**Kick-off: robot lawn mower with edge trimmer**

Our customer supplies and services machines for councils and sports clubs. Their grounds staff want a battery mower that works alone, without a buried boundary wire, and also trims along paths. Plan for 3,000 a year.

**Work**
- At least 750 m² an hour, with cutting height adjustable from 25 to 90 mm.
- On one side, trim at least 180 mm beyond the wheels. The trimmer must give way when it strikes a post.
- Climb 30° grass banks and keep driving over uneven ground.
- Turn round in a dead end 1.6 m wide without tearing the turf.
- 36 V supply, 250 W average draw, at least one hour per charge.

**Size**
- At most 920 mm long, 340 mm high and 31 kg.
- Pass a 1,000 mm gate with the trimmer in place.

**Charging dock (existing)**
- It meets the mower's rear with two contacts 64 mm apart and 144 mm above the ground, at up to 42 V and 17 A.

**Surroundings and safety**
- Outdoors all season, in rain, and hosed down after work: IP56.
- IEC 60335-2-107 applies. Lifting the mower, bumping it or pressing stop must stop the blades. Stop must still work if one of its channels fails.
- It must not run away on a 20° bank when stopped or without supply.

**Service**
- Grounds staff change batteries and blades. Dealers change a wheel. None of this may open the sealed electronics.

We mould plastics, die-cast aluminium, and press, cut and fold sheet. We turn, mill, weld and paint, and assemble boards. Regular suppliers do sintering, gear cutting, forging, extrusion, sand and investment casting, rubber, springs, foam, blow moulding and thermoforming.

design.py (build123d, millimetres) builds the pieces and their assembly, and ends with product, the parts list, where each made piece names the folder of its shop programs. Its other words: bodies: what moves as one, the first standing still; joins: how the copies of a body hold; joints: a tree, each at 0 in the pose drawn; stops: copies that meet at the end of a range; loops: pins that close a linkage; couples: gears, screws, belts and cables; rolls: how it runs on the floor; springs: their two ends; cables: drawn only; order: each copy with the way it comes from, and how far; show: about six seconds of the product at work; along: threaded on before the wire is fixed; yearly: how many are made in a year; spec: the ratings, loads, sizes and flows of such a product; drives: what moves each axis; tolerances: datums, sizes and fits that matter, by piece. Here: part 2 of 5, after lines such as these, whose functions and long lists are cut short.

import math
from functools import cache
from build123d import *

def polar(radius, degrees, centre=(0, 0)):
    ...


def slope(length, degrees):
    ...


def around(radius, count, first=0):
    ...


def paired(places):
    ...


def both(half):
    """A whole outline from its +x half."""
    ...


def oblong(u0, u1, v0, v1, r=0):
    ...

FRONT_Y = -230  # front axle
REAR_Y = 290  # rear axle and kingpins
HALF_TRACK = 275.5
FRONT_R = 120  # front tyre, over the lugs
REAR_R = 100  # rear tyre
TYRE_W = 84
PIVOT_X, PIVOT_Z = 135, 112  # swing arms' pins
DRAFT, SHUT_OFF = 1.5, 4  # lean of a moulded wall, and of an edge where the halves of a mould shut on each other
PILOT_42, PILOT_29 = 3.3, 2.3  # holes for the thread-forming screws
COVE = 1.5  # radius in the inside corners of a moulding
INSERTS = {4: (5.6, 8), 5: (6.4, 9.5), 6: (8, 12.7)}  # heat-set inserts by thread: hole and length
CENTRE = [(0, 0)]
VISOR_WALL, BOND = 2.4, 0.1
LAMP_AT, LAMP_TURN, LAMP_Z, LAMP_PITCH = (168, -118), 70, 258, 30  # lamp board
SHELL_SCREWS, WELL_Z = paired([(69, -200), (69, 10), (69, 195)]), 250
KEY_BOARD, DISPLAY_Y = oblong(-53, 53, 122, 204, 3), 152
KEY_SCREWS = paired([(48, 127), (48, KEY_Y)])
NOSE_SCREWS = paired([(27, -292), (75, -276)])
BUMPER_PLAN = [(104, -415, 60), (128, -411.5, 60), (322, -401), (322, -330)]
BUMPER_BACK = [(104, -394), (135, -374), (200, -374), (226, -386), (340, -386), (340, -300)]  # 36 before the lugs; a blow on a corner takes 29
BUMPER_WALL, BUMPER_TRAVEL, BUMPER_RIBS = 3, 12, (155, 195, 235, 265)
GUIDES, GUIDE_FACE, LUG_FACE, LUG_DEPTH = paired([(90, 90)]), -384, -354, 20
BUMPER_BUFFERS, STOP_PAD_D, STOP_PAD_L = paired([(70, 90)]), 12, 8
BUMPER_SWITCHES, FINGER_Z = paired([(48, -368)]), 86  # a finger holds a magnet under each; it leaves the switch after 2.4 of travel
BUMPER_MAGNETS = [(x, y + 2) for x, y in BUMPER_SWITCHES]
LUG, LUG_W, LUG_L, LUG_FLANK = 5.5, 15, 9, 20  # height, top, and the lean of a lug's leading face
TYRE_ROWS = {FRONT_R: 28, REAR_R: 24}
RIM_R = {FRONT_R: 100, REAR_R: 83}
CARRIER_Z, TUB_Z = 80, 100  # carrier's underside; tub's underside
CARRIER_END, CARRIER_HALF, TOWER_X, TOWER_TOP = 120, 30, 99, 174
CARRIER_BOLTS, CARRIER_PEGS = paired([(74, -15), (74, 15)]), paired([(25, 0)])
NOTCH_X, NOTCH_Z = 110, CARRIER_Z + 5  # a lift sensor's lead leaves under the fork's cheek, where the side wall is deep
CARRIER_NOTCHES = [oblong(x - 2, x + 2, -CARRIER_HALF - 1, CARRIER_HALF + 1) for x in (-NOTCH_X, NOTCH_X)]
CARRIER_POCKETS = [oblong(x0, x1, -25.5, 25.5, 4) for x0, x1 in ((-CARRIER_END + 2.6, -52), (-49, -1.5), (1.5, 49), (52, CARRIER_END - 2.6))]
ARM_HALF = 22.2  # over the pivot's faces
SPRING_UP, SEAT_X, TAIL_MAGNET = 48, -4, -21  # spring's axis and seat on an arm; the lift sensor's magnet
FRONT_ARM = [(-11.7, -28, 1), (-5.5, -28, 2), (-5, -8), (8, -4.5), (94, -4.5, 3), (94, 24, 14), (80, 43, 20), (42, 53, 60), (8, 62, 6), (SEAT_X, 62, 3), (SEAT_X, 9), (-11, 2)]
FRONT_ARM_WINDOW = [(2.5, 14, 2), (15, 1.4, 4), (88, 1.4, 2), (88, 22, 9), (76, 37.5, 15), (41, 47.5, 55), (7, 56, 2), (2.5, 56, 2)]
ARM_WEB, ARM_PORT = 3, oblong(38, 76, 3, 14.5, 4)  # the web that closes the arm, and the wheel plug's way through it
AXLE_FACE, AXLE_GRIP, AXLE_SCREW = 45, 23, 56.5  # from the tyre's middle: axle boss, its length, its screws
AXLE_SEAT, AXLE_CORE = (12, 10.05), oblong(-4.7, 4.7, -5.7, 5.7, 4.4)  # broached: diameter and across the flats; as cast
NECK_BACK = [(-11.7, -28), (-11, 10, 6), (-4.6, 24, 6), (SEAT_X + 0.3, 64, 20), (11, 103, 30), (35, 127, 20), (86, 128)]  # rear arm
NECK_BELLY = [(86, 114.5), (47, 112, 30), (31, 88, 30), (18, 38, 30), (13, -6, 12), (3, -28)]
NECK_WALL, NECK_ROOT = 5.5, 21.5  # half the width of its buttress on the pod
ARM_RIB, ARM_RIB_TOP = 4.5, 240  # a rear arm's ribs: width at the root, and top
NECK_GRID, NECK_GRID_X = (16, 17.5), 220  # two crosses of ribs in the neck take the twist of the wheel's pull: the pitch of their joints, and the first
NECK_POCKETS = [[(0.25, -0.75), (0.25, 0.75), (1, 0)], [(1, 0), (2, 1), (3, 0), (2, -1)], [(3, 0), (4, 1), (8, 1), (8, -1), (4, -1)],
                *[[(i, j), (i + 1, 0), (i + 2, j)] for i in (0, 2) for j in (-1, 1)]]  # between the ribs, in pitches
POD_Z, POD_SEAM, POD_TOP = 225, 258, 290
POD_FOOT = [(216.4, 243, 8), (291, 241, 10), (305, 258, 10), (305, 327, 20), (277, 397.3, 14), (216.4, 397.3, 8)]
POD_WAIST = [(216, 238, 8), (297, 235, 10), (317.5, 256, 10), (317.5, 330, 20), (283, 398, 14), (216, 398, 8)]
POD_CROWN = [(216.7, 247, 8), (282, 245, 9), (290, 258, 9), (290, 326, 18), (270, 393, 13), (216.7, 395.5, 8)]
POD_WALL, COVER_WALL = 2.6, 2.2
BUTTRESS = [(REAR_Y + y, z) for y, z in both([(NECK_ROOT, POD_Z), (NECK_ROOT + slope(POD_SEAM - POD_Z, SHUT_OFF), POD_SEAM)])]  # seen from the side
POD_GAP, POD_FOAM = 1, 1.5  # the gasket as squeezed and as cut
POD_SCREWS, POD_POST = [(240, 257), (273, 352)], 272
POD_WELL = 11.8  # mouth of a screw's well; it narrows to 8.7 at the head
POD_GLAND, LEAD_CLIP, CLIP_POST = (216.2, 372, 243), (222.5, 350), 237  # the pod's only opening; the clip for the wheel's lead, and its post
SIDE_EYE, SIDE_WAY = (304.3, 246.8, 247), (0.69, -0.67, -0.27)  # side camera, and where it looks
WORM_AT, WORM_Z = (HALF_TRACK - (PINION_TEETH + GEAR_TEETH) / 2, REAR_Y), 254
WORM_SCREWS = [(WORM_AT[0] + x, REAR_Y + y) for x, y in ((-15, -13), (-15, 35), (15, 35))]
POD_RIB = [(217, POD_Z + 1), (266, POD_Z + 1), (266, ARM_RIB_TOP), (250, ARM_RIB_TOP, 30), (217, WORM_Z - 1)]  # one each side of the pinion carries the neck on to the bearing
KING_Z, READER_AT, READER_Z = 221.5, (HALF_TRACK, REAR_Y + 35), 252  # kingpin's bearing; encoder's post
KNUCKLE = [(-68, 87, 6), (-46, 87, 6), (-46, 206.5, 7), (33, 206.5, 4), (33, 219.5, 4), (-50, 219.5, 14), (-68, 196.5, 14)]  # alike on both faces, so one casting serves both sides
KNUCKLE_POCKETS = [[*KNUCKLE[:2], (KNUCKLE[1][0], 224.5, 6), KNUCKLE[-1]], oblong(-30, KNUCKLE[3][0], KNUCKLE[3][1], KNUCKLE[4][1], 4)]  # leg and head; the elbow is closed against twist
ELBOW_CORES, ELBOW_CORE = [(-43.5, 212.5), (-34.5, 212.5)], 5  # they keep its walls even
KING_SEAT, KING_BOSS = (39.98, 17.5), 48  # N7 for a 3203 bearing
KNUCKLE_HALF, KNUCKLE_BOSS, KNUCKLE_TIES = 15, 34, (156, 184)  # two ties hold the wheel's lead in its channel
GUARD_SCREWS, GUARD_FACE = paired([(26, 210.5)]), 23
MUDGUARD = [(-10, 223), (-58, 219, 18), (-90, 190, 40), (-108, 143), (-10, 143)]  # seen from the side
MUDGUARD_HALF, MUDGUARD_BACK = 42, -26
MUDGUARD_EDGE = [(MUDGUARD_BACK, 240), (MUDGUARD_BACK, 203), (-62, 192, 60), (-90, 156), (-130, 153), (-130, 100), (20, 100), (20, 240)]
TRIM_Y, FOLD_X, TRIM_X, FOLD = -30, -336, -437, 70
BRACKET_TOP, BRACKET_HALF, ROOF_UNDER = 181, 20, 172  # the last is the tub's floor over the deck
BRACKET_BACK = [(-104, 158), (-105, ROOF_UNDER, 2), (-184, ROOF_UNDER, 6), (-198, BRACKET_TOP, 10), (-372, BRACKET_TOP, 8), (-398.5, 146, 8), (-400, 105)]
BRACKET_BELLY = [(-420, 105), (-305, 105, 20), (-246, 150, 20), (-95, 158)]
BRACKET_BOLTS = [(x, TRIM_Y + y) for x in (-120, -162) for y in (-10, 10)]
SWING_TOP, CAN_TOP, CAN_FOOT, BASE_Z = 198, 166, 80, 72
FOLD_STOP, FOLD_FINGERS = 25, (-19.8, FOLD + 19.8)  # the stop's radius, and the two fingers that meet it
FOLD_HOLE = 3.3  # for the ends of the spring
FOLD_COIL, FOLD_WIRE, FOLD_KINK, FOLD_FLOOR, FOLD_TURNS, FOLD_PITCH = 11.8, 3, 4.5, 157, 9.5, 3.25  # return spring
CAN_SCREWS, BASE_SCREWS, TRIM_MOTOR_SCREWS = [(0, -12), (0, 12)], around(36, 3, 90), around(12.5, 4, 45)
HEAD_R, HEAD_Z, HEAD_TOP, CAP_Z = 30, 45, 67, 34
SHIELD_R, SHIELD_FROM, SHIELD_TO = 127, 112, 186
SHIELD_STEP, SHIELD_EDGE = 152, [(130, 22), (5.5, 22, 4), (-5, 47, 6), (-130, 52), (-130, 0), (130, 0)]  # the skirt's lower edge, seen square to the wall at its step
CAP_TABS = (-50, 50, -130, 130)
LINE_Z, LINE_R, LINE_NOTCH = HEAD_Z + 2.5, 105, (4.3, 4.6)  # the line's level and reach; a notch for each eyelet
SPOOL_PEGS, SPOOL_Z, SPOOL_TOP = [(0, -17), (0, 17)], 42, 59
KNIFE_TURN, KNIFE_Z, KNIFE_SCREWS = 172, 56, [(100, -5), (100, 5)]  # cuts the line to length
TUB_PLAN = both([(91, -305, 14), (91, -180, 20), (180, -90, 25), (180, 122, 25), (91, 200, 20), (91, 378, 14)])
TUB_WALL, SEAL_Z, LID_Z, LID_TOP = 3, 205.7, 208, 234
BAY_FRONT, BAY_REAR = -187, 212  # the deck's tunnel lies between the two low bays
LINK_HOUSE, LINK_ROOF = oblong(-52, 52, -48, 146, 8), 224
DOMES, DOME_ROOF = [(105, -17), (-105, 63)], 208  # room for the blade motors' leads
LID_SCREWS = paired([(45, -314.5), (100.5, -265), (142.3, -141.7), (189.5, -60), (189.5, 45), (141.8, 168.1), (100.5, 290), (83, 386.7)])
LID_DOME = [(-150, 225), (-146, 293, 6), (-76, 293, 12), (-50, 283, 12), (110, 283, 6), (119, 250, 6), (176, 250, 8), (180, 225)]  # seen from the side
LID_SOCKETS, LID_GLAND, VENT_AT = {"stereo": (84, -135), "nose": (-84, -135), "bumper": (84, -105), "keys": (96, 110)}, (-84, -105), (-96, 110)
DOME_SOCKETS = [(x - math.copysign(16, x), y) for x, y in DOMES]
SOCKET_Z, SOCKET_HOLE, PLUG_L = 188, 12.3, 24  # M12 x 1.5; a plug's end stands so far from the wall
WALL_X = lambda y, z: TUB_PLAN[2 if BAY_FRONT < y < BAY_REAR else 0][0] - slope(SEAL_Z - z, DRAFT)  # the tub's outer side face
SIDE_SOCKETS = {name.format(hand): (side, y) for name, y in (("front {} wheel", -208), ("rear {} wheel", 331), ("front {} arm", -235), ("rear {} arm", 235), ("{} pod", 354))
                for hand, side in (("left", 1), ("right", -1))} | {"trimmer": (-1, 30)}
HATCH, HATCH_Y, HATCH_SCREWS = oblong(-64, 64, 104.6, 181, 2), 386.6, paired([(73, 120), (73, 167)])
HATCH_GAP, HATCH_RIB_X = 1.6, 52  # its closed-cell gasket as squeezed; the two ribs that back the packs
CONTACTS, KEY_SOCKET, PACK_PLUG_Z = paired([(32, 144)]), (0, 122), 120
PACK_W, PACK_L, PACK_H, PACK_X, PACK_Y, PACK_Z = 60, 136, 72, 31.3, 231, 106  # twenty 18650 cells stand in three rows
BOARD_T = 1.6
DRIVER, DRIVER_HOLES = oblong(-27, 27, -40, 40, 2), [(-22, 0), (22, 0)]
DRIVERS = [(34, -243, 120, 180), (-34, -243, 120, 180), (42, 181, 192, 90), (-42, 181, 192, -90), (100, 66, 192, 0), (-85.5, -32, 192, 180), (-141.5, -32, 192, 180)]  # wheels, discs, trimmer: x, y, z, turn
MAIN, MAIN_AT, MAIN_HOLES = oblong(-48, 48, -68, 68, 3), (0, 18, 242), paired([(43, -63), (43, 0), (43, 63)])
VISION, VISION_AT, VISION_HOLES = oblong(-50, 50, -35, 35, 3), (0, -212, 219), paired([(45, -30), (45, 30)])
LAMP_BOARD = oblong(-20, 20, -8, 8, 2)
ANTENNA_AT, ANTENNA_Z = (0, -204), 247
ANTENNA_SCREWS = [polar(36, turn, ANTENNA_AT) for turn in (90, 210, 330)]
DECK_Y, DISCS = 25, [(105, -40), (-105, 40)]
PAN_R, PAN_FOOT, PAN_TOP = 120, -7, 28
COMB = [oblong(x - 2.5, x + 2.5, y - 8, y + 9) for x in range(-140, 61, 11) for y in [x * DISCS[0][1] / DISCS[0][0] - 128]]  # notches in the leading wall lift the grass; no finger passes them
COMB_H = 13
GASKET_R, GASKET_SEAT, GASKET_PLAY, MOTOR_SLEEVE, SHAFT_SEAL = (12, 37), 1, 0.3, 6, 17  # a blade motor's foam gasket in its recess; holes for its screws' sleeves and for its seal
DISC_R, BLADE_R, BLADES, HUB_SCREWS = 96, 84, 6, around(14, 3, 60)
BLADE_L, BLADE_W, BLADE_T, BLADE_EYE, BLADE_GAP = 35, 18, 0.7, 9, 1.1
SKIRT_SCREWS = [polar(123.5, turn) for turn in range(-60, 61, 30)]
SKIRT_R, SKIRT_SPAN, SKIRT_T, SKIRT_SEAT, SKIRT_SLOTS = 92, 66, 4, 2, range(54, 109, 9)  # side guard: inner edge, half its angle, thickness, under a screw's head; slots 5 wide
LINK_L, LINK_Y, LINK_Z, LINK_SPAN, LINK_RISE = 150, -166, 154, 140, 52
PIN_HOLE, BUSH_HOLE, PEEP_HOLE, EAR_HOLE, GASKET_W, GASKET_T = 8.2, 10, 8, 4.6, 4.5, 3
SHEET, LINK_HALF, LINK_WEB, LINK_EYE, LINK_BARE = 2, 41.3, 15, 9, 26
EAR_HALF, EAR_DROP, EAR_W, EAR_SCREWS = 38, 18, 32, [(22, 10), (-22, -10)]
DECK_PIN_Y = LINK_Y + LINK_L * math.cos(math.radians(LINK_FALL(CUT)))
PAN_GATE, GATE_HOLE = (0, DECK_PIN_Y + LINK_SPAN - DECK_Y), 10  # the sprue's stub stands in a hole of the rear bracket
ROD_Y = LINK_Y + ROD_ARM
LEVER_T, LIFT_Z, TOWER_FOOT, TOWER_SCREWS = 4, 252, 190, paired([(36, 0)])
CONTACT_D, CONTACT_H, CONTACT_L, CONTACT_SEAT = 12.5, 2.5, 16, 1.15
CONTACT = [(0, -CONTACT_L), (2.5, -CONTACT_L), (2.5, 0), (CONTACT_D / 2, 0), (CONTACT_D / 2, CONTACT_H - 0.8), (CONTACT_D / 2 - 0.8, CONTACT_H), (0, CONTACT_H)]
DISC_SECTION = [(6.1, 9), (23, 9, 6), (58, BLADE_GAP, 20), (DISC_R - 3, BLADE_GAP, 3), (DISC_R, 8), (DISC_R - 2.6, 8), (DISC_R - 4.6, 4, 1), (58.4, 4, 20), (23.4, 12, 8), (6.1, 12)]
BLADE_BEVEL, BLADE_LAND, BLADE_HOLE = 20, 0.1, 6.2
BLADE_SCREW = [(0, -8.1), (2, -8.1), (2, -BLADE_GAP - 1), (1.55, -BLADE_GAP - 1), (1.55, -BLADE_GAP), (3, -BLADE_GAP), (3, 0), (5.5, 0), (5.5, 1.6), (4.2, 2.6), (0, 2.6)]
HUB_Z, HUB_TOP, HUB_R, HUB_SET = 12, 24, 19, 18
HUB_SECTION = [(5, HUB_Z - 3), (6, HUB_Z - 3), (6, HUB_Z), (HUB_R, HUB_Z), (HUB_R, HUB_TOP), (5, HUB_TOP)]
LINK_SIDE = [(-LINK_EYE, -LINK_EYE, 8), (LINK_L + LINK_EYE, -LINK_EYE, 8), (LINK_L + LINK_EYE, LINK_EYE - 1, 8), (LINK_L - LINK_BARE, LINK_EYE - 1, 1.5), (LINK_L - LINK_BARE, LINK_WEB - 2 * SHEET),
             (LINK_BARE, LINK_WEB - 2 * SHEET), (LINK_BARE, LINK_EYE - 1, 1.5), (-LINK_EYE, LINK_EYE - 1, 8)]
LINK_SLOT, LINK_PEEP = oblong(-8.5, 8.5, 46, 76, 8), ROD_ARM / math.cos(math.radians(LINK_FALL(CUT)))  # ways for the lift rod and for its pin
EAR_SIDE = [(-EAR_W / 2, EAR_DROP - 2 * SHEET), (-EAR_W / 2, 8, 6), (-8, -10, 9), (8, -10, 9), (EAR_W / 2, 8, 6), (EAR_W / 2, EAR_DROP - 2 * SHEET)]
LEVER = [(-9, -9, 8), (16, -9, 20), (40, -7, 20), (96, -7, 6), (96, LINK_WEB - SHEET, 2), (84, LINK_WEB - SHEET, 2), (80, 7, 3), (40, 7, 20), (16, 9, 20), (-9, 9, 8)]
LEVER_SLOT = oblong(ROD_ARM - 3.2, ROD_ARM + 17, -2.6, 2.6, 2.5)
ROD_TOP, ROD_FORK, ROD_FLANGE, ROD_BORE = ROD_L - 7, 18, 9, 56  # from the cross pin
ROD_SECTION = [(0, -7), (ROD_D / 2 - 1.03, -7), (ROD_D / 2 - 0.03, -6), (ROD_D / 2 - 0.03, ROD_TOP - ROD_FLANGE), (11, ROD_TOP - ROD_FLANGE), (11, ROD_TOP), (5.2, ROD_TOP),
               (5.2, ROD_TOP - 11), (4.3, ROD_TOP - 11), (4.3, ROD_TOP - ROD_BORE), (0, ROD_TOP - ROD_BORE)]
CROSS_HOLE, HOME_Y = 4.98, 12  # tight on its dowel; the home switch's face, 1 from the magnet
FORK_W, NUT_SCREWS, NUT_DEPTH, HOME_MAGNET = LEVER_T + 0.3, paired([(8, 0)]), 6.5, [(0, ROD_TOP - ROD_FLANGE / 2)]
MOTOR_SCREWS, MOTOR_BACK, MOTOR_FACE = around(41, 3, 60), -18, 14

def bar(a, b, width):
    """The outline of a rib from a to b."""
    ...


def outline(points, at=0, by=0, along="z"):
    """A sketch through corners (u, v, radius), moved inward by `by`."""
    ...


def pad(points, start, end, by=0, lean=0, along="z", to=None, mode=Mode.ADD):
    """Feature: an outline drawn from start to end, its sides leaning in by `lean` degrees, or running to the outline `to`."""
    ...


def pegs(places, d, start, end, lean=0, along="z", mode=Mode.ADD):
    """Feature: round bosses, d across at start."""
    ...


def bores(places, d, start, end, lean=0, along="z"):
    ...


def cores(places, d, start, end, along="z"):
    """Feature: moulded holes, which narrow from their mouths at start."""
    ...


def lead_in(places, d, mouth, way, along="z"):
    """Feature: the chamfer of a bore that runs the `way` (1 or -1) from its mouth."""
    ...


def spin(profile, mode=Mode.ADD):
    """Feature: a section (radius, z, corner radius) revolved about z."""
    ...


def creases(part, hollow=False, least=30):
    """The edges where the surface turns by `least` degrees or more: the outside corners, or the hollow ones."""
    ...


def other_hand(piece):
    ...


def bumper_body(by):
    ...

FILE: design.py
def make_bumper():
    hole, length = INSERTS[6]
    wall = BUMPER_PLAN[0][1] + BUMPER_WALL + 0.5
    with BuildPart() as bumper:
        add(bumper_body(0))
        add(bumper_body(BUMPER_WALL), mode=Mode.SUBTRACT)
        pad(both(BUMPER_BACK), 50, 130, mode=Mode.SUBTRACT)
        with BuildPart():
            pegs(GUIDES, 14, GUIDE_FACE, -420, -0.5, "y")
            pegs(BUMPER_BUFFERS, 11.5, GUIDE_FACE, -420, -0.5, "y")
            add(bumper_body(1), mode=Mode.INTERSECT)
        fillet(creases(bumper.part, hollow=True).filter_by_position(Axis.X, -BUMPER_BACK[0][0], BUMPER_BACK[0][0]), COVE)
        with BuildPart():
            for x, z in GUIDES + BUMPER_BUFFERS + paired([(x, 0) for x in BUMPER_RIBS]):
                pad(oblong(x - 0.7, x + 0.7, 55, 125), GUIDE_FACE + 6, -420, lean=-0.5, along="y")  # ribs
            pad(both(BUMPER_BACK), 50, 130, mode=Mode.SUBTRACT)
            for x, y in BUMPER_MAGNETS:
                pad(oblong(x - 4.6, x + 4.6, FINGER_Z - 1.7, FINGER_Z + 3), y + 3.5, -420, lean=-0.5, along="y")
            add(bumper_body(1), mode=Mode.INTERSECT)
        bores(GUIDES, hole, GUIDE_FACE, GUIDE_FACE - length - 1, along="y")
        cores(GUIDES, hole, GUIDE_FACE - length - 1, wall + 1, "y")
        cores(BUMPER_BUFFERS, 6.1, GUIDE_FACE, wall + 1, "y")
        for x, y in BUMPER_MAGNETS:  # each finger is a channel; the magnet lies against a step in it
            pad(oblong(x - 2.3, x + 2.3, FINGER_Z, FINGER_Z + 6), y + 3.5, wall + 2, lean=0.5, along="y", mode=Mode.SUBTRACT)
            pad(oblong(x - 3.1, x + 3.1, FINGER_Z, FINGER_Z + 6), y + 3.5, y - 2, lean=0.5, along="y", mode=Mode.SUBTRACT)
    return bumper.part


def tyre(radius):
    rows, seat, crown, half = TYRE_ROWS[radius], RIM_R[radius], radius - LUG, TYRE_W / 2
    with BuildPart() as lugs:
        for turn, places in ((0, (-16.5, 16.5)), (1, (-32.5, 0, 32.5))):
            for z in places:
                with BuildPart(mode=Mode.PRIVATE) as lug:
                    top, foot = (oblong(-LUG_L / 2 - a, LUG_L / 2 + a, z - LUG_W / 2 - b, z + LUG_W / 2 + b) for a, b in ((0, 0), (slope(LUG + 5, LUG_FLANK), slope(LUG + 5, 10))))
                    pad(top, radius - 0.15, crown - 5, along="x", to=foot)
                add(lug.part.rotate(Axis.Z, 45 + turn * 360 / rows))
    with BuildPart() as band:
        spin([(seat + BOND / 2 - slope(TYRE_W - 1, 0.5), -half), (crown - 7, -half, 3), (crown, 12 - half, 20), (crown, half - 12, 20), (crown - 7, half, 3), (seat + BOND / 2 + slope(1, 0.5), half)])
        with PolarLocations(0, rows // 2):
            add(lugs.part)
    return band.part


def make_front_tyre():
    return tyre(FRONT_R)


def make_rear_tyre():
    return tyre(REAR_R)


def drawn_both_ways(points, half, by=0, lean=DRAFT, mode=Mode.ADD):
    """Feature: an outline drafted to each side of the parting at y = 0."""
    for way in (1, -1):
        pad(points, 0, way * half, by, lean, "y", mode=mode)


def bosses_both_ways(places, d, half, lean=DRAFT, mode=Mode.ADD):
    for way in (1, -1):
        pegs(places, d, 0, way * half, lean, "y", mode)


def axle_core(face, z, way, mode=Mode.SUBTRACT):
    """Features: the cast hole of an axle's seat, with its lead-in."""
    hole = [(u, z + v, r) for u, v, r in AXLE_CORE]
    pad(hole, face + way, face - way * (AXLE_GRIP + 0.5), lean=1.5, along="x", mode=mode)
    pad(hole, face + way, face - way * 1.2, -2, 45, "x", mode=mode)


def axle_seat(face, z, way, cast):
    """Features: the boss that holds a wheel's axle by its two flats, with a screw against each."""
    screw = face - way * (AXLE_SCREW - AXLE_FACE)
    pegs([(0, z)], 22, face, face - way * (AXLE_GRIP - 1), along="x")
    pegs([(0, z)], 22, face - way * (AXLE_GRIP - 1), face - way * AXLE_GRIP, 80, "x")
    bosses_both_ways([(screw, z)], 12.5, 15.5)
    axle_core(face, z, way)
    if cast:
        for side in (1, -1):
            bores([(screw, z)], 4.8, side * 15.5, side * 7, 3, "y")
    else:
        with BuildPart() as seat:
            pegs([(0, z)], AXLE_SEAT[0], face + way, face - way * (AXLE_GRIP + 0.5), along="x")
            pad(oblong(-AXLE_SEAT[1] / 2, AXLE_SEAT[1] / 2, z - 7, z + 7), face + way, face - way * (AXLE_GRIP + 0.5), along="x", mode=Mode.INTERSECT)
        add(seat.part, mode=Mode.SUBTRACT)
        bores([(screw, z)], 6, -16, 16, along="y")


def make_carrier(cast=False):
    with BuildPart() as carrier:
        pad(oblong(-CARRIER_END, CARRIER_END, -CARRIER_HALF, CARRIER_HALF), CARRIER_Z, TUB_Z, lean=1)
        with BuildPart():
            for side in (1, -1):
                pad([(side * p[0], *p[1:]) for p in [(92, CARRIER_Z), (148, CARRIER_Z), (146.5, 121, 10), (104, TOWER_TOP, 4), (94.5, TOWER_TOP, 2)]], -40, 40, along="y")
            pad(oblong(-160, 160, -CARRIER_HALF, CARRIER_HALF), CARRIER_Z, TOWER_TOP + 1, lean=1, mode=Mode.INTERSECT)
            for side in (1, -1):
                pad(oblong(side * (TOWER_X + 1.4), side * 170, -22.9, 22.9), CARRIER_Z, TOWER_TOP + 1, lean=-1, mode=Mode.SUBTRACT)  # fork for the arm
        for pocket in CARRIER_POCKETS:
            pad(pocket, CARRIER_Z, TUB_Z - 4, lean=2, mode=Mode.SUBTRACT)
        for notch in CARRIER_NOTCHES:
            pad(notch, CARRIER_Z, NOTCH_Z, lean=3, mode=Mode.SUBTRACT)
        bores(CARRIER_BOLTS, 6.6, TUB_Z - 4, TUB_Z, -3)
        bores(CARRIER_PEGS, 4.9, TUB_Z - 4, TUB_Z, -3)
        if not cast:
            bores(paired([(PIVOT_X, PIVOT_Z)]), 10.05, -40, 40, along="y")
            lead_in(paired([(PIVOT_X, PIVOT_Z)]), 10.05, slope(PIVOT_Z - CARRIER_Z, 1) - CARRIER_HALF, 1, "y")
            for side in (1, -1):
                bores([(0, PIVOT_Z + SPRING_UP)], 4, side * 90, side * 102, along="x")
    return carrier.part


def make_front_arm(cast=False):
    with BuildPart() as arm:
        drawn_both_ways(FRONT_ARM, 13)
        for way in (1, -1):
            pad(FRONT_ARM_WINDOW, way * ARM_WEB / 2, way * 13, lean=-2.5, along="y", mode=Mode.SUBTRACT)
        drawn_both_ways(ARM_PORT, ARM_WEB / 2, lean=-2.5, mode=Mode.SUBTRACT)
        bosses_both_ways(CENTRE, 23, ARM_HALF)
        axle_seat(HALF_TRACK - PIVOT_X - AXLE_FACE, FRONT_R - PIVOT_Z, 1, cast)
        if cast:
            bosses_both_ways(CENTRE, 10, ARM_HALF, -1.6, Mode.SUBTRACT)
        else:
            bores(CENTRE, 12, -30, 30, along="y")
            for way in (1, -1):
                lead_in(CENTRE, 12, -way * ARM_HALF, way, "y")
            bores([(0, SPRING_UP)], 4, SEAT_X - 1, SEAT_X + 8, along="x")
            bores([(0, TAIL_MAGNET)], 6.1, FRONT_ARM[0][0] - 1, FRONT_ARM[0][0] + 3.3, along="x")
    return arm.part


def from_pivot(points):
    return [(p[0] + PIVOT_X, p[1] + PIVOT_Z, *p[2:]) for p in points]


@cache
def rear_arm_body(by):
    """The neck, open to the wheel, `by` inside its outer faces."""
    with BuildPart() as neck:
        pad(from_pivot([*NECK_BACK, (86, -45), (-12, -45)]), REAR_Y - 30, REAR_Y + 30, by * 0.85, along="y")
        pad(oblong(100, POD_FOOT[0][0] + 5, REAR_Y - ARM_HALF - 0.25, REAR_Y + ARM_HALF + 0.25), PIVOT_Z - 30, 245, by, 0.6, mode=Mode.INTERSECT)
    return neck.part


@cache
def make_left_rear_arm(cast=False):
    king, shoulder, tail = [(HALF_TRACK, REAR_Y)], KING_Z + KING_SEAT[1], PIVOT_X + NECK_BACK[0][0]
    with BuildPart() as arm:
        pad(from_pivot(NECK_BACK + NECK_BELLY), REAR_Y - 30, REAR_Y + 30, along="y")
        pad(oblong(100, 240, REAR_Y - ARM_HALF - 0.1, REAR_Y + ARM_HALF + 0.1), PIVOT_Z - 30, 245, lean=0.6, mode=Mode.INTERSECT)
        with BuildPart(mode=Mode.SUBTRACT):
            for pocket in NECK_POCKETS:
                pad([(NECK_GRID_X - i * NECK_GRID[0], REAR_Y + j * NECK_GRID[1], ARM_RIB) for i, j in pocket], ARM_RIB_TOP, PIVOT_Z - 30, ARM_RIB / 2, -0.6)
            add(rear_arm_body(NECK_WALL), mode=Mode.INTERSECT)
        with BuildPart():  # buttress at the neck's root
            pad(BUTTRESS, POD_WAIST[0][0] - 2, POD_WAIST[0][0] + 2, along="x")
            pad(oblong(POD_WAIST[0][0] - 1.4, POD_WAIST[0][0] + 5, REAR_Y - 30, REAR_Y + 30), POD_Z, POD_SEAM, lean=1, mode=Mode.INTERSECT)
        pad(POD_FOOT, POD_Z, POD_SEAM, to=POD_WAIST)
        with BuildPart(mode=Mode.SUBTRACT):
            pad(POD_FOOT, POD_Z, POD_SEAM, POD_WALL, to=POD_WAIST)
            split(bisect_by=Plane.XY.offset(POD_Z + 3), keep=Keep.TOP)
        pegs(king, KING_BOSS, POD_Z + 1, shoulder + 2, 2)
        pegs(king, KING_BOSS, POD_Z + 1, KING_Z + 0.5, 2)
        pegs(WORM_SCREWS, 15, POD_Z + 1, WORM_Z, 2)
        for x, y in WORM_SCREWS[:2]:  # tied to the wall
            pad(oblong(POD_FOOT[0][0] + 0.3, x, y - 6.6, y + 6.6), POD_Z + 1, WORM_Z - 0.5, lean=1.5)
        with BuildPart():
            for y in (REAR_Y - NECK_GRID[1], REAR_Y + NECK_GRID[1]):
                pad(bar((PIVOT_X, y), (HALF_TRACK, y), ARM_RIB), POD_Z, WORM_Z, lean=DRAFT)
            pad(POD_RIB, REAR_Y - 30, REAR_Y + 30, along="y", mode=Mode.INTERSECT)
        pegs(POD_SCREWS, POD_WELL + 5.6, POD_Z + 1, POD_POST, 2)
        pegs([READER_AT], 8, POD_Z + 1, READER_Z, 2)
        pegs([LEAD_CLIP], 9, POD_Z + 1, CLIP_POST, 2)
        pad(bar((POD_FOOT[0][0] + 0.3, LEAD_CLIP[1]), LEAD_CLIP, 8), POD_Z + 1, CLIP_POST - 0.5, lean=1.5)  # tied to the wall
        bores(WORM_SCREWS, 9.4, POD_Z, WORM_Z - 5, 2)
        bores(POD_SCREWS, POD_WELL, POD_Z, POD_POST - 3, 2)
        bores(WORM_SCREWS, 4.8, WORM_Z - 5, WORM_Z, 3)
        bores(POD_SCREWS, 4.9, POD_POST - 3, POD_POST, 3)
        bores(king, 35, shoulder - 1, shoulder + 2, 3)
        lead_in(king, KING_SEAT[0], KING_Z + 0.5, 1)
        if cast:
            bores(king, KING_SEAT[0] - 0.6, KING_Z, shoulder - 0.4, 2)
        else:
            bores(king, KING_SEAT[0], KING_Z, shoulder)
            bores([(PIVOT_X, PIVOT_Z)], 12, REAR_Y - 30, REAR_Y + 30, along="y")
            for way in (1, -1):
                lead_in([(PIVOT_X, PIVOT_Z)], 12, REAR_Y - way * ARM_HALF, way, "y")
            bores([(REAR_Y, PIVOT_Z + TAIL_MAGNET)], 6.1, tail - 1, tail + 3.3, along="x")
            bores([(REAR_Y, PIVOT_Z + TAIL_MAGNET)], 6.1, tail + 3.3, tail + 5, 59, "x")  # the drill's point
            bores([POD_GLAND[1:]], SOCKET_HOLE, POD_GLAND[0] - 1, POD_GLAND[0] + POD_WALL + 1, along="x")
            bores([LEAD_CLIP], 4, POD_Z, POD_Z + 8)
            bores([(REAR_Y, PIVOT_Z + SPRING_UP)], 4, PIVOT_X + SEAT_X - 2, PIVOT_X + 4, along="x")
            bores([READER_AT], 3, READER_Z, READER_Z - 9)
            add(Solid.make_cylinder(6, 12, Plane(Vector(SIDE_EYE) + Vector(SIDE_WAY) * 4, z_dir=-Vector(SIDE_WAY))), mode=Mode.SUBTRACT)
    return arm.part


def make_right_rear_arm(cast=False):
    return other_hand(make_left_rear_arm(cast))


@cache
def pod_cover_body(by):
    with BuildPart() as body:
        pad(POD_WAIST, POD_SEAM + POD_GAP, POD_TOP, by, to=POD_CROWN)
        if by:
            split(bisect_by=Plane.XY.offset(POD_TOP - by), keep=Keep.BOTTOM)
        fillet(body.edges().group_by(Axis.Z)[-1], COVE if by else 2.5)
    return body.part


@cache
def make_left_pod_cover():
    with BuildPart() as cover:
        add(pod_cover_body(0))
        add(pod_cover_body(COVER_WALL), mode=Mode.SUBTRACT)
        pegs(POD_SCREWS, 8, POD_POST, POD_TOP - 1, -1)
        cores(POD_SCREWS, PILOT_42, POD_POST, POD_TOP - 2.5)
    return cover.part


def make_right_pod_cover():
    return other_hand(make_left_pod_cover())


def make_pod_gasket():
    with BuildPart() as gasket:
        pad(POD_WAIST, 0, POD_FOAM)
        pad(POD_WAIST, 0, POD_FOAM, 3, mode=Mode.SUBTRACT)
    return gasket.part


def make_knuckle(cast=False):
    with BuildPart() as knuckle:
        drawn_both_ways(KNUCKLE, KNUCKLE_HALF)
        for way in (1, -1):
            for pocket in KNUCKLE_POCKETS:
                pad(pocket, way * KNUCKLE_HALF, way * 2, 3.4, 2.5, "y", mode=Mode.SUBTRACT)
            bores(ELBOW_CORES, ELBOW_CORE, way * KNUCKLE_HALF, way * 2, 3, "y")
        bosses_both_ways(GUARD_SCREWS, 13.6, GUARD_FACE)
        pegs(CENTRE, KNUCKLE_BOSS, KING_Z - 14, KING_Z - 1)
        pegs(CENTRE, KNUCKLE_BOSS, KING_Z - 14, KING_Z - 15, 82.3)
        axle_seat(-AXLE_FACE, REAR_R, 1, cast)
        bosses_both_ways(GUARD_SCREWS, 4.4, GUARD_FACE, -DRAFT, Mode.SUBTRACT)
        if cast:
            bores(CENTRE, 19.5, KING_Z - 1, KING_Z - 16, 2)
        else:
            bores(CENTRE, 20, KING_Z, KING_Z - 16)
            lead_in(CENTRE, 20, KING_Z - 1, -1)
    return knuckle.part


@cache
def mudguard_body(by):
    with BuildPart() as body:
        pad(MUDGUARD, -60, 60, by, along="x")
        with BuildPart(mode=Mode.INTERSECT) as hood:
            front = MUDGUARD_HALF - slope(100, DRAFT)
            pad(both([(front, MUDGUARD_BACK - 95), (MUDGUARD_HALF, MUDGUARD_BACK + 5)]), 130, 223 - by, by)
            fillet([edge for edge in hood.edges().group_by(Axis.Z)[-1] if edge.length > 90], 12 - by)
    return body.part


def make_mudguard():
    with BuildPart() as guard:
        add(mudguard_body(0))
        with BuildPart(mode=Mode.SUBTRACT) as room:
            add(mudguard_body(2.4))
            fillet([edge for edge in creases(room.part) if edge.center().Y < MUDGUARD_BACK and edge.center().Z > 150], COVE)
        pad(MUDGUARD_EDGE, -60, 60, along="x", mode=Mode.SUBTRACT)
        with BuildPart():
            pegs(GUARD_SCREWS, 7.6, -GUARD_FACE, -80, -0.5, "y")
            pad(MUDGUARD, -60, 60, 1, along="x", mode=Mode.INTERSECT)
        cores(GUARD_SCREWS, 4.6, -GUARD_FACE, -GUARD_FACE - 4, "y")
        cores(GUARD_SCREWS, PILOT_42, -GUARD_FACE - 4, -61, "y")
    return guard.part


@cache
def bracket_body(by):
    with BuildPart() as body:
        pad([*BRACKET_BACK, (-400.5, 90), (-103, 90)], TRIM_Y - 30, TRIM_Y + 30, by, along="y")
        pad(oblong(-420, -90, TRIM_Y - BRACKET_HALF, TRIM_Y + BRACKET_HALF), BRACKET_TOP + 1, 85, by, -1, mode=Mode.INTERSECT)
    return body.part


def under_bracket(lift=0, mode=Mode.SUBTRACT):
    pad([*[(p[0], p[1] + lift, *p[2:]) for p in BRACKET_BELLY], (-95, 60), (-420, 60)], TRIM_Y - 60, TRIM_Y + 60, along="y", mode=mode)


def make_trimmer_bracket(cast=False):
    pin = [(FOLD_X, TRIM_Y)]
    with BuildPart() as bracket:
        add(bracket_body(0))
        add(bracket_body(3), mode=Mode.SUBTRACT)
        under_bracket()
        pegs(pin, 36.6, BRACKET_TOP - 1, FOLD_FLOOR - 3, 2)
        pad(oblong(FOLD_X - 8, FOLD_X + 8, TRIM_Y - BRACKET_HALF + 1, TRIM_Y + BRACKET_HALF - 1), BRACKET_TOP - 1, FOLD_FLOOR - 3, lean=2)
        pegs(pin, 20, FOLD_FLOOR, SWING_TOP - 58.3, 2)
        pegs([(FOLD_X + FOLD_STOP, TRIM_Y)], 9, BRACKET_TOP - 1, BRACKET_TOP + 7, 2)
        with BuildPart(mode=Mode.SUBTRACT):
            pegs(pin, 30.6, BRACKET_TOP, FOLD_FLOOR, 2)  # spring's well
            bores(pin, 18, BRACKET_TOP, FOLD_FLOOR, -2)
        bores(BRACKET_BOLTS, 5.3, ROOF_UNDER - 3, ROOF_UNDER, -3)
        if cast:
            bores(pin, 11.6, BRACKET_TOP, 130, 1.6)
        else:
            bores(pin, 12, BRACKET_TOP, 130)
            bores([(FOLD_X + FOLD_COIL, TRIM_Y + FOLD_KINK)], FOLD_HOLE, FOLD_FLOOR + 1, FOLD_FLOOR - 8)
    return bracket.part


@cache
def swing_body(by):
    reach = TRIM_X - FOLD_X
    with BuildPart() as body:
        pad([(17, -15.5, 16), (17, 15.5, 16), (reach - 29, 29, 26), (reach - 29, -29, 26)], CAN_TOP - 4, SWING_TOP - by, by - 1, 2)
        fillet(body.edges().group_by(Axis.Z)[-1], 4.5 - by)
    return body.part


def under_swing(lift=0, mode=Mode.SUBTRACT):
    pad([(60, BRACKET_TOP + 1 + lift), (-44, BRACKET_TOP + 1 + lift, 6), (-62, CAN_TOP + lift, 6), (-170, CAN_TOP + lift), (-170, 120), (60, 120)], -70, 70, along="y", mode=mode)


def make_trimmer_arm(cast=False):
    bosses = [(TRIM_X - FOLD_X + x, y) for x, y in CAN_SCREWS]
    with BuildPart() as arm:
        add(swing_body(0))
        add(swing_body(2.6), mode=Mode.SUBTRACT)
        under_swing()
        for turn in FOLD_FINGERS:
            pad(bar(polar(15.2, turn), polar(FOLD_STOP + 2, turn), 8), BRACKET_TOP + 1, BRACKET_TOP + 10, lean=2)
        pegs(CENTRE, 17, BRACKET_TOP + 1, SWING_TOP - 1, -2)
        pegs(bosses, 8.5, CAN_TOP, SWING_TOP - 1, -DRAFT)
        if not cast:
            bores(CENTRE, 10.05, BRACKET_TOP, SWING_TOP)
            bores([(-FOLD_COIL, FOLD_KINK)], FOLD_HOLE, BRACKET_TOP, SWING_TOP)
            bores(bosses, 4, CAN_TOP, CAN_TOP + 12)
        else:
            bores(CENTRE, 9.6, BRACKET_TOP + 1, SWING_TOP, 2.4)
    return arm.part


@cache
def can_body(by):
    with BuildPart() as body:
        revolve(outline([(-by, CAN_FOOT - by), (32.5, CAN_FOOT - by), (31, 153, 5), (24, 158, 4), (23.5, CAN_TOP, 3), (-by, CAN_TOP)], 0, by, "y"), Axis.Z)
    return body.part


def make_trimmer_can(cast=False):
    with BuildPart() as can:
        add(can_body(0))
        spin([(32, CAN_FOOT), (34.5, CAN_FOOT), (34.3, CAN_FOOT + 5, 1), (32, CAN_FOOT + 8)])
        pegs(BASE_SCREWS, 7.4, CAN_FOOT, CAN_FOOT + 7, DRAFT)
        add(can_body(2.4), mode=Mode.SUBTRACT)
        if not cast:
            bores(BASE_SCREWS, 3, CAN_FOOT, CAN_FOOT + 7)
            bores(CAN_SCREWS, 4.5, CAN_TOP - 3, CAN_TOP)
        bores(CENTRE, 9, CAN_TOP - 3, CAN_TOP)  # cable
    return can.part


def make_trimmer_base(cast=False):
    with BuildPart() as base:
        spin([(5, BASE_Z), (34.2, BASE_Z), (34.5, CAN_FOOT), (31.5, CAN_FOOT), (31.2, BASE_Z + 3, 1), (5, BASE_Z + 3)])
        pegs(BASE_SCREWS, 7.4, CAN_FOOT, BASE_Z, DRAFT)
        if not cast:
            bores(BASE_SCREWS, 3.4, BASE_Z, CAN_FOOT)
            bores(TRIM_MOTOR_SCREWS, 3.4, BASE_Z, BASE_Z + 3)
    return base.part


def shield_body(by):
    """The guard's roof and skirt as a sector, `by` inside."""
    section = outline([(10, 10), (SHIELD_R + 2, 10), (SHIELD_R, 58, 8), (SHIELD_R - 14, BASE_Z, 10), (10, BASE_Z)], 0, by, "y")
    return Solid.revolve(section.rotate(Axis.Z, SHIELD_FROM - 4 * by), SHIELD_TO - SHIELD_FROM + 8 * by, Axis.Z)


def under_shield():
    with BuildPart() as room:
        pad(SHIELD_EDGE, 0, 160, along="x")
    return room.part.rotate(Axis.Z, SHIELD_STEP)


def make_trimmer_guard():
    with BuildPart() as guard:
        add(shield_body(0))
        add(shield_body(2.5), mode=Mode.SUBTRACT)
        add(under_shield(), mode=Mode.SUBTRACT)
        bores(CENTRE, 60, 0, BASE_Z)
        pegs(CENTRE, 69, BASE_Z, BASE_Z - 2.5)
        pegs(BASE_SCREWS, 8, BASE_Z, BASE_Z - 2.5)
        bores(CENTRE, 36, 0, BASE_Z)
        bores(BASE_SCREWS, 3.2, BASE_Z - 3, BASE_Z)
        posts = [polar(math.hypot(x, y), KNIFE_TURN + math.degrees(math.atan2(y, x))) for x, y in KNIFE_SCREWS]
        pegs(posts, 6, KNIFE_Z, BASE_Z - 1, -1)
        cores(posts, PILOT_29, KNIFE_Z, BASE_Z - 2.5)
    return guard.part


def flatted(d, across, start, end, mode=Mode.ADD, lean=0):
    """Feature: a round with one flat, which faces +x."""
    with BuildPart() as shaft:
        pegs(CENTRE, d, start, end, lean)
        pad(oblong(across - d / 2, d, -d, d), start, end, lean=-lean, mode=Mode.SUBTRACT)
    add(shaft.part, mode=mode)


def make_trimmer_head():
    with BuildPart() as head:
        spin([(0, HEAD_Z), (7, HEAD_Z), (7.3, HEAD_TOP - 2.5, 1), (HEAD_R - 3, HEAD_TOP - 2.5, 1), (HEAD_R - 2.4, HEAD_Z), (HEAD_R, HEAD_Z), (HEAD_R - 0.5, HEAD_TOP, 3), (0, HEAD_TOP)])
        flatted(8.05, 7.05, HEAD_TOP, HEAD_Z, Mode.SUBTRACT, -0.6)
        for turn in CAP_TABS:
            pad(bar(polar(24, turn), polar(34, turn), 16.6), HEAD_Z, HEAD_Z + 13.3, lean=3, mode=Mode.SUBTRACT)
        for way in (1, -1):
            pad(oblong(way * 24, way * 34, -LINE_NOTCH[0] / 2, LINE_NOTCH[0] / 2), HEAD_Z, HEAD_Z + LINE_NOTCH[1], lean=3, mode=Mode.SUBTRACT)
        pegs(SPOOL_PEGS, 3, HEAD_TOP - 2, HEAD_TOP - 6, 2)  # drive the spool's hub
    return head.part


def make_trimmer_cap():
    with BuildPart() as cap:
        spin([(2.25, HEAD_Z), (2.25, HEAD_Z - 2.5), (5, HEAD_Z - 2.5), (5.6, CAP_Z), (24, CAP_Z, 5), (HEAD_R, CAP_Z + 6, 4), (HEAD_R + 0.2, HEAD_Z),
              (HEAD_R - 2.2, HEAD_Z), (HEAD_R - 2.4, CAP_Z + 7, 2), (23, CAP_Z + 2.4, 2.5), (7.9, CAP_Z + 2.4), (7.4, HEAD_Z)])
        with BuildPart():
            for turn in CAP_TABS:
                pad(bar(polar(24, turn), polar(34, turn), 16), HEAD_Z, HEAD_Z + 13, lean=3)
            spin([(HEAD_R - 2.2, HEAD_Z), (HEAD_R + 0.2, HEAD_Z), (HEAD_R - 0.1, HEAD_Z + 14), (HEAD_R - 2, HEAD_Z + 14)], Mode.INTERSECT)
    return cap.part


def moved(places, x, y):
    return [(u + x, v + y) for u, v in places]


def tub_box(by, top=SEAL_Z):
    with BuildPart() as box:
        pad(TUB_PLAN, top, TUB_Z + by, by - slope(top - SEAL_Z, DRAFT), DRAFT)
    return box.part

@cache
def deck_room(by):
    """What the tub leaves free for the deck, grown by `by`."""
    with BuildPart() as room:
        pad(oblong(-230, 230, BAY_FRONT, BAY_REAR), ROOF_UNDER + by, 90, -by, -DRAFT)
        pad(LINK_HOUSE, LINK_ROOF + by, 160, -by, -2)
        pegs(DOMES, 62 + 2 * by, DOME_ROOF + by, 160, -3)
        fillet(creases(room.part, hollow=True), COVE + TUB_WALL - by)
        fillet([edge for edge in creases(room.part) if edge.center().Z > ROOF_UNDER - 1 and abs(edge.center().X) < 200], COVE + by)
    return room.part


@cache
def tub_room(by):
    """The two bays and the room over the tunnel between them, `by` inside their outer faces."""
    with BuildPart() as room:
        add(tub_box(by, 240))
        add(deck_room(by), mode=Mode.SUBTRACT)
        fillet(creases(room.part).filter_by_position(Axis.Z, TUB_Z - 1, SOCKET_Z), COVE + TUB_WALL - by)
    return room.part


def socket_holes(side, mode=Mode.SUBTRACT):
    for way, y in SIDE_SOCKETS.values():
        if way == side:
            pegs([(y, SOCKET_Z)], SOCKET_HOLE, side * 200, side * (WALL_X(y, SOCKET_Z) - TUB_WALL - 0.4), along="x", mode=mode)


def hatch_holes(mode=Mode.SUBTRACT):
    pad(HATCH, 371, HATCH_Y + 1, lean=-1, along="y", mode=mode)
    pegs(HATCH_SCREWS, PILOT_42, HATCH_Y, HATCH_Y - 11, 0.6, "y", mode)


@cache
def make_tub():
    floor, mid = TUB_Z + TUB_WALL, ROOF_UNDER + TUB_WALL
    bolts = moved(CARRIER_BOLTS, 0, FRONT_Y) + moved(CARRIER_BOLTS, 0, REAR_Y)
    ears = [(moved(EAR_SCREWS, 0, LINK_Y), ROOF_UNDER), (moved(EAR_SCREWS, 0, LINK_Y + LINK_SPAN), LINK_ROOF)]
    posts = [(moved(around(DRIVER_HOLES[1][0], 2, turn), x, y), z, floor if z < mid else mid) for x, y, z, turn in DRIVERS] + [(moved(MAIN_HOLES, *MAIN_AT[:2]), MAIN_AT[2], LINK_ROOF + TUB_WALL)]
    with BuildPart() as tub:
        add(tub_box(0))
        pad(TUB_PLAN, SEAL_Z, SEAL_Z - 3, -5.8, 2)  # flange
        fillet(creases(tub.part, hollow=True), COVE)
        pad(TUB_PLAN, SEAL_Z, LID_Z, -5.8, 2)
        with BuildPart(mode=Mode.SUBTRACT):
            pad(TUB_PLAN, SEAL_Z, LID_Z, -3.6)  # seal's groove
            pad(TUB_PLAN, SEAL_Z, LID_Z, mode=Mode.SUBTRACT)
        pad(TUB_PLAN, SEAL_Z, LINK_ROOF + 2 * TUB_WALL, 2 * TUB_WALL)  # the link's house and the domes stand above the rim
        add(deck_room(0), mode=Mode.SUBTRACT)
        fillet(creases(tub.part).filter_by_position(Axis.Z, TUB_Z - 1, SOCKET_Z), COVE + TUB_WALL)
        pegs(LID_SCREWS, 9, SEAL_Z, LID_Z)
        pegs(LID_SCREWS, 9, SEAL_Z, LID_Z - 16, 1)
        pad(HATCH, 373, HATCH_Y - HATCH_GAP, -3.3, 1, "y")
        fillet([edge for edge in creases(tub.part, hollow=True) if edge.center().Y > 370 and edge.center().Z < SOCKET_Z], 1.2)
        pegs(HATCH_SCREWS, 8, HATCH_Y, 374.5, -1, "y")
        add(tub_room(TUB_WALL), mode=Mode.SUBTRACT)
        pegs(bolts, 14.5, TUB_Z + 17, floor - 1, -1)
        pegs(moved(CARRIER_PEGS, 0, FRONT_Y) + moved(CARRIER_PEGS, 0, REAR_Y), 5.1, TUB_Z, TUB_Z - 3, 6)
        pegs(NOSE_SCREWS, 8, TUB_Z + 14, floor - 1, -1)
        pegs(BRACKET_BOLTS, 12, ROOF_UNDER + 13, mid - 1, -1)
        pegs(moved(TOWER_SCREWS, 0, ROD_Y), 8, TOWER_FOOT, mid - 1, -1)
        pegs([(0, ROD_Y)], 28, ROOF_UNDER + 10, mid - 1, -1)
        pegs([(0, ROD_Y)], 22, ROOF_UNDER + 21, mid - 1, -1)
        for places, z in ears:
            pegs(places, 8, z + 15, z + 2, -1)
        for places, z, foot in posts:
            pegs(places, 6, z, foot - 1, -1)
        for x, y, z, turn in DRIVERS:  # props under the sockets
            pegs(moved(around(DRIVER[2][1] - 1.8, 2, turn + 90), x, y), 3.2, z, (floor if z < mid else mid) - 1, -1)
        for x in (-45, -15, 15, 45):  # the packs' rails, with their front stops
            pad(oblong(x - 1, x + 1, PACK_Y - 1, PACK_Y + PACK_L - 1), PACK_Z, floor - 1, lean=-1)
            pad(oblong(x - 1, x + 1, BAY_REAR + 3.5, PACK_Y - 0.5), PACK_Z + 16, floor - 1, 0.1, -0.6)
        for x in (-2 * PACK_X, 0, 2 * PACK_X):
            pad(oblong(x - 0.9, x + 0.9, PACK_Y, 355), PACK_Z + 12, floor - 1, lean=-0.6)
        for y in (-135, -75):  # ribs over the tunnel
            for side in (1, -1):
                pad(oblong(side * 46, side * (WALL_X(0, 180) - 1.5 if y > -90 else 132), y - 1, y + 1), mid + 9, mid - 1, lean=-1)
        bores(bolts, INSERTS[6][0], TUB_Z, TUB_Z + INSERTS[6][1] + 1.3)
        cores(NOSE_SCREWS, PILOT_42, TUB_Z, TUB_Z + 11.5)
        bores(BRACKET_BOLTS, INSERTS[5][0], ROOF_UNDER, ROOF_UNDER + INSERTS[5][1] + 1)
        cores(moved(TOWER_SCREWS, 0, ROD_Y), PILOT_42, TOWER_FOOT, mid)
        bores([(0, ROD_Y)], 22, ROOF_UNDER, ROOF_UNDER + 7)  # rod seal 14 x 22 x 7
        bores([(0, ROD_Y)], 15.92, ROOF_UNDER, ROOF_UNDER + 21)  # bush 14 x 16 x 12
        for places, z in ears:
            cores(places, PILOT_42, z, z + 12.5)
        for places, z, foot in posts:
            cores(places, PILOT_29, z, foot)
        cores(LID_SCREWS, PILOT_42, LID_Z, LID_Z - 14)
        bores(DOME_SOCKETS, SOCKET_HOLE, DOME_ROOF, DOME_ROOF + TUB_WALL)
        socket_holes(1)
        socket_holes(-1)
        hatch_holes()
    return tub.part


def make_lid_seal():
    with BuildPart() as seal:
        pad(TUB_PLAN, SEAL_Z, SEAL_Z + 3, -2.9)
        pad(TUB_PLAN, SEAL_Z, SEAL_Z + 3, -0.7, mode=Mode.SUBTRACT)
    return seal.part


@cache
def lid_body(by):
    with BuildPart() as body:
        pad(TUB_PLAN, LID_Z - 2.5, LID_TOP - by, TUB_WALL + 0.3 + by, 2)
        split(bisect_by=Plane((0, -258, LID_TOP - by * 1.08), z_dir=(0, -0.4, 1)), keep=Keep.BOTTOM)  # clears the stereo camera
        fillet(creases(body.part).filter_by_position(Axis.Z, LID_Z, LID_TOP + 1), COVE + TUB_WALL - by)
        with BuildPart() as dome:
            pad(LID_DOME, -70, 70, by, along="x")
            pad(oblong(-58, 58, -170, 195), 220, 300, by, 2, mode=Mode.INTERSECT)
            fillet(creases(dome.part).filter_by_position(Axis.Z, LID_TOP, 300), COVE + TUB_WALL - by)
        fillet(creases(body.part, hollow=True), COVE + by)
    return body.part


@cache
def make_lid():
    under = LID_TOP - TUB_WALL
    with BuildPart() as lid:
        add(lid_body(0))
        pad(TUB_PLAN, LID_Z, LID_Z + 3, -6.5, 2)
        fillet(creases(lid.part, hollow=True).group_by(Axis.Z)[-1], COVE)
        pegs(LID_SCREWS, 11, LID_Z, LID_Z + 3, 2)
        add(lid_body(TUB_WALL), mode=Mode.SUBTRACT)
        pegs(SHELL_SCREWS, 8.4, WELL_Z, LID_TOP - 1, -1)
        pegs(ANTENNA_SCREWS, 6, ANTENNA_Z, LID_TOP - 1, -1)
        pegs(moved(VISION_HOLES, *VISION_AT[:2]), 6, VISION_AT[2], under + 1, -1)
        for x in (-30, 30):  # hold the packs down
            pad(oblong(x - 0.6, x + 0.6, PACK_Y + 15, PACK_Y + 115), PACK_Z + PACK_H + 0.5, under + 1, lean=-0.5)
        cores(SHELL_SCREWS, PILOT_42, WELL_Z, LID_TOP)
        cores(ANTENNA_SCREWS, PILOT_29, ANTENNA_Z, LID_TOP)
        cores(moved(VISION_HOLES, *VISION_AT[:2]), PILOT_29, VISION_AT[2], under)
        bores(LID_SCREWS, 4.6, LID_Z, LID_Z + 3)
        bores([*LID_SOCKETS.values(), LID_GLAND, VENT_AT], SOCKET_HOLE, under, LID_TOP)
    return lid.part


def make_hatch():
    with BuildPart() as hatch:
        pad(oblong(-83, 83, TUB_Z - 3, 190, 9), HATCH_Y - 5, HATCH_Y + 3, lean=2, along="y")
        pad(oblong(-83, 83, TUB_Z - 3, 190, 9), HATCH_Y - 5, HATCH_Y, 2.4, 2, "y", mode=Mode.SUBTRACT)
        with BuildPart():
            pad(HATCH, HATCH_Y, PACK_Y + PACK_L + 0.3, 0.3, 1, "y")  # enters the opening
            pad(HATCH, HATCH_Y, PACK_Y + PACK_L + 0.3, 2.5, -1, "y", mode=Mode.SUBTRACT)
        for x in (-HATCH_RIB_X, HATCH_RIB_X):  # each backs a pack, beside its plug
            pad(oblong(x - 1, x + 1, HATCH[0][1] + 1.4, HATCH[2][1] - 1.4), HATCH_Y, PACK_Y + PACK_L + 0.3, lean=1, along="y")
        pad(oblong(-22, 22, 172, 184), HATCH_Y - 4, PACK_Y + PACK_L, lean=-1, along="y", mode=Mode.SUBTRACT)  # the leads of packs and contacts
        bores(HATCH_SCREWS, 4.6, HATCH_Y, HATCH_Y + 3, along="y")
        bores([KEY_SOCKET], SOCKET_HOLE, HATCH_Y, HATCH_Y + 3, along="y")
        bores(CONTACTS, 5.2, HATCH_Y, HATCH_Y + 3, along="y")
        bores(CONTACTS, 8.8, HATCH_Y + 3 - CONTACT_SEAT, HATCH_Y + 3, along="y")  # O-ring 5 x 1.5
    return hatch.part


def make_hatch_gasket():
    with BuildPart() as gasket:
        pad(HATCH, 0, GASKET_T, -GASKET_W)
        pad(HATCH, 0, GASKET_T, mode=Mode.SUBTRACT)
    return gasket.part


def make_dock_contact():
    with BuildPart() as contact:
        spin(CONTACT)
    return contact.part


def board(shape, holes):
    with BuildPart() as bare:
        pad(shape, 0, BOARD_T)
        bores(holes, 3.2, 0, BOARD_T)
    return bare.part


def make_driver_board():
    return board(DRIVER, DRIVER_HOLES)


def make_main_board():
    return board(MAIN, MAIN_HOLES)


def make_vision_board():
    return board(VISION, VISION_HOLES)


def make_key_board():
    return board(KEY_BOARD, KEY_SCREWS)


def make_lamp_board():
    return board(LAMP_BOARD, paired([(LAMP_PITCH / 2, 0)]))


def pan_plan():
    way = (Vector(*DISCS[0]) - Vector(*DISCS[1])).normalized() * PAN_R
    return [(*p, PAN_R - 1) for p in bar(tuple(Vector(*DISCS[0]) + way), tuple(Vector(*DISCS[1]) - way), 2 * PAN_R)]


@cache
def pan_body(by):
    y = DECK_PIN_Y + LINK_SPAN - DECK_Y
    with BuildPart() as body:
        pad(pan_plan(), PAN_FOOT, PAN_TOP - by, by, 2)
        fillet(body.edges().group_by(Axis.Z)[-1], 6 - by)
        pad(oblong(-EAR_HALF, EAR_HALF, y - EAR_W / 2 - 1, y + EAR_W / 2 + 1, 6), PAN_TOP + LINK_RISE - by, PAN_TOP - 6, by, -1)  # stands under the rear link
        fillet(creases(body.part, hollow=True), COVE + by)
        fillet(body.edges().group_by(Axis.Z)[-1], 2 * COVE - by / 2)
    return body.part


def at_discs(places):
    """Places round the left disc, and the same round the right one, half a turn on."""
    return [(way * (x + DISCS[0][0]), way * (y + DISCS[0][1])) for way in (1, -1) for x, y in places]


def make_deck_pan():
    ears = [(moved([(x, -y) for x, y in EAR_SCREWS], 0, DECK_PIN_Y - DECK_Y + k * LINK_SPAN), PAN_TOP + k * LINK_RISE) for k in (0, 1)]
    with BuildPart() as pan:
        add(pan_body(0))
        pegs(at_discs(SKIRT_SCREWS), 9, PAN_FOOT, PAN_FOOT + 15, 1)
        add(pan_body(3), mode=Mode.SUBTRACT)
        with BuildPart():
            pegs(DISCS, 100, PAN_TOP - 1, PAN_TOP + 6, 1)  # motor's seat, with ribs running out from it
            for turn in range(-90, 91, 45):
                for a, b in zip(at_discs([polar(49, turn)]), at_discs([polar(108, turn)])):
                    pad(bar(a, b, 2), PAN_TOP - 1, PAN_TOP + 5, lean=1)
            bores(DISCS, 96, PAN_TOP - 1, PAN_TOP + 6, -1)
        for x, y in ears[1][0]:  # the pedestal's bosses are tied to its walls
            pad(oblong(x - 3.8, x + 3.8, y, y + math.copysign(5, y - PAN_GATE[1])), ears[1][1] - 15, ears[1][1] - 2, lean=-1)
        for places, z in ears:
            pegs(places, 8, z - 15, z - 2, -1)
            cores(places, PILOT_42, z, z - 12.5)
        for notch in COMB:
            pad(notch, PAN_FOOT, PAN_FOOT + COMB_H, lean=SHUT_OFF, mode=Mode.SUBTRACT)
        with BuildPart(mode=Mode.SUBTRACT):
            pegs(DISCS, 2 * GASKET_R[1], PAN_TOP - GASKET_SEAT, PAN_TOP)
            bores(DISCS, 2 * GASKET_R[0], PAN_TOP - GASKET_SEAT, PAN_TOP)
        bores(DISCS, SHAFT_SEAL, PAN_TOP - 3, PAN_TOP)
        bores(at_discs(MOTOR_SCREWS), MOTOR_SLEEVE, PAN_TOP - 3, PAN_TOP)
        cores(at_discs(SKIRT_SCREWS), PILOT_42, PAN_FOOT, PAN_FOOT + 12.5)
    return pan.part


def make_motor_gasket():
    with BuildPart() as gasket:
        pegs(CENTRE, 2 * (GASKET_R[1] - GASKET_PLAY), 0, POD_FOAM)
        bores(CENTRE, 2 * (GASKET_R[0] + GASKET_PLAY), 0, POD_FOAM)
    return gasket.part


def make_side_guard():
    """It lies on the pan's rim, outside the circle of the blade screws."""
    under, outer = PAN_FOOT - SKIRT_T, PAN_R + 2
    across = lambda r, x: math.sqrt(max(r ** 2 - x ** 2, 16))
    with BuildPart() as guard:
        spin([(SKIRT_R, PAN_FOOT), (SKIRT_R + 0.3, under), (outer - 1, under), (outer, PAN_FOOT)])
        pad([(0, 0), polar(400, -SKIRT_SPAN), polar(400, SKIRT_SPAN)], PAN_FOOT, under, lean=2, mode=Mode.INTERSECT)
        pegs(SKIRT_SCREWS, 13, PAN_FOOT, under, 2)
        for x, way in [(x, way) for x in SKIRT_SLOTS for way in (1, -1)]:  # the grass rises through these
            pad(oblong(x - 2.5, x + 2.5, way * across(SKIRT_R + 4, x - 2.5), way * across(PAN_R - 5, x + 2.5), 2), under, PAN_FOOT, lean=2, mode=Mode.SUBTRACT)
        bores(SKIRT_SCREWS, 8.8, under, PAN_FOOT - SKIRT_SEAT, 2)
        cores(SKIRT_SCREWS, 4.7, under, PAN_FOOT)
    return guard.part


def make_disc():
    with BuildPart() as disc:
        spin(DISC_SECTION)
        pegs(around(BLADE_R, BLADES), 11, BLADE_GAP + INSERTS[4][1], 3, -1)
        bores(around(BLADE_R, BLADES), INSERTS[4][0], 0, 10)
        bores(HUB_SCREWS, 4.5, 8, 13)
    return disc.part


def make_blade():
    run = slope(BLADE_T - BLADE_LAND, 90 - BLADE_BEVEL)
    with BuildPart() as blade:
        pad(both([(BLADE_W / 2, 0), (BLADE_W / 2, BLADE_LAND), (BLADE_W / 2 - run, BLADE_T)]), -BLADE_EYE, BLADE_L - BLADE_EYE, along="x")
        bores(CENTRE, BLADE_HOLE, 0, BLADE_T)
    return blade.part


def make_blade_screw():
    with BuildPart() as screw:
        spin(BLADE_SCREW)
        socket(3, 2.6, 2)
    return screw.part


def make_disc_hub():
    with BuildPart() as hub:
        spin(HUB_SECTION)
        bores(HUB_SCREWS, 4, HUB_Z, HUB_TOP)
        bores([(0, HUB_SET)], 4, 0, HUB_R + 1, along="x")
    return hub.part


def channel(half, top, start, end):
    """Features: a sheet's web and its two bends, drawn along y; they end 2 x SHEET under `top`."""
    section = oblong(-half, half, top - 20, top, 2 * SHEET)
    pad(section, start, end, along="y")
    pad(section, start, end, SHEET, along="y", mode=Mode.SUBTRACT)
    split(bisect_by=Plane.XY.offset(top - 2 * SHEET), keep=Keep.TOP)


def make_link():
    with BuildPart() as link:
        channel(LINK_HALF, LINK_WEB, LINK_BARE, LINK_L - LINK_BARE)
        for side in (1, -1):
            pad(LINK_SIDE, side * LINK_HALF, side * (LINK_HALF - SHEET), along="x")
        bores([(0, 0), (LINK_L, 0)], PIN_HOLE, -50, 50, along="x")
        bores([(LINK_PEEP, 0)], PEEP_HOLE, -50, 50, along="x")
        pad(LINK_SLOT, 0, LINK_WEB, mode=Mode.SUBTRACT)
    return link.part


def make_link_bracket():
    with BuildPart() as bracket:
        channel(EAR_HALF, EAR_DROP, -EAR_W / 2, EAR_W / 2)
        for side in (1, -1):
            pad(EAR_SIDE, side * EAR_HALF, side * (EAR_HALF - SHEET), along="x")
        bores(CENTRE, BUSH_HOLE, -50, 50, along="x")
        bores(EAR_SCREWS, EAR_HOLE, 0, EAR_DROP)
        bores(CENTRE, GATE_HOLE, 0, EAR_DROP)
    return bracket.part


def make_lift_lever():
    with BuildPart() as lever:
        pad(LEVER, 0, LEVER_T)
        bores(CENTRE, PIN_HOLE, 0, LEVER_T)
        pad(LEVER_SLOT, 0, LEVER_T, mode=Mode.SUBTRACT)
    return lever.part


def make_lift_rod():
    with BuildPart() as rod:
        spin(ROD_SECTION)
        pad(oblong(-FORK_W / 2, FORK_W / 2, -12, ROD_FORK, 2.1), -10, 10, along="y", mode=Mode.SUBTRACT)
        bores(CENTRE, CROSS_HOLE, -10, 10, along="x")
        bores(HOME_MAGNET, 6.1, 8, 12, along="y")
        bores(NUT_SCREWS, 3, ROD_TOP, ROD_TOP - NUT_DEPTH)
    return rod.part


def tower_body(by):
    with BuildPart() as body:
        pad(oblong(-26, 26, -26, 26, 6), LIFT_Z - by, TOWER_FOOT, by, -1)
    return body.part
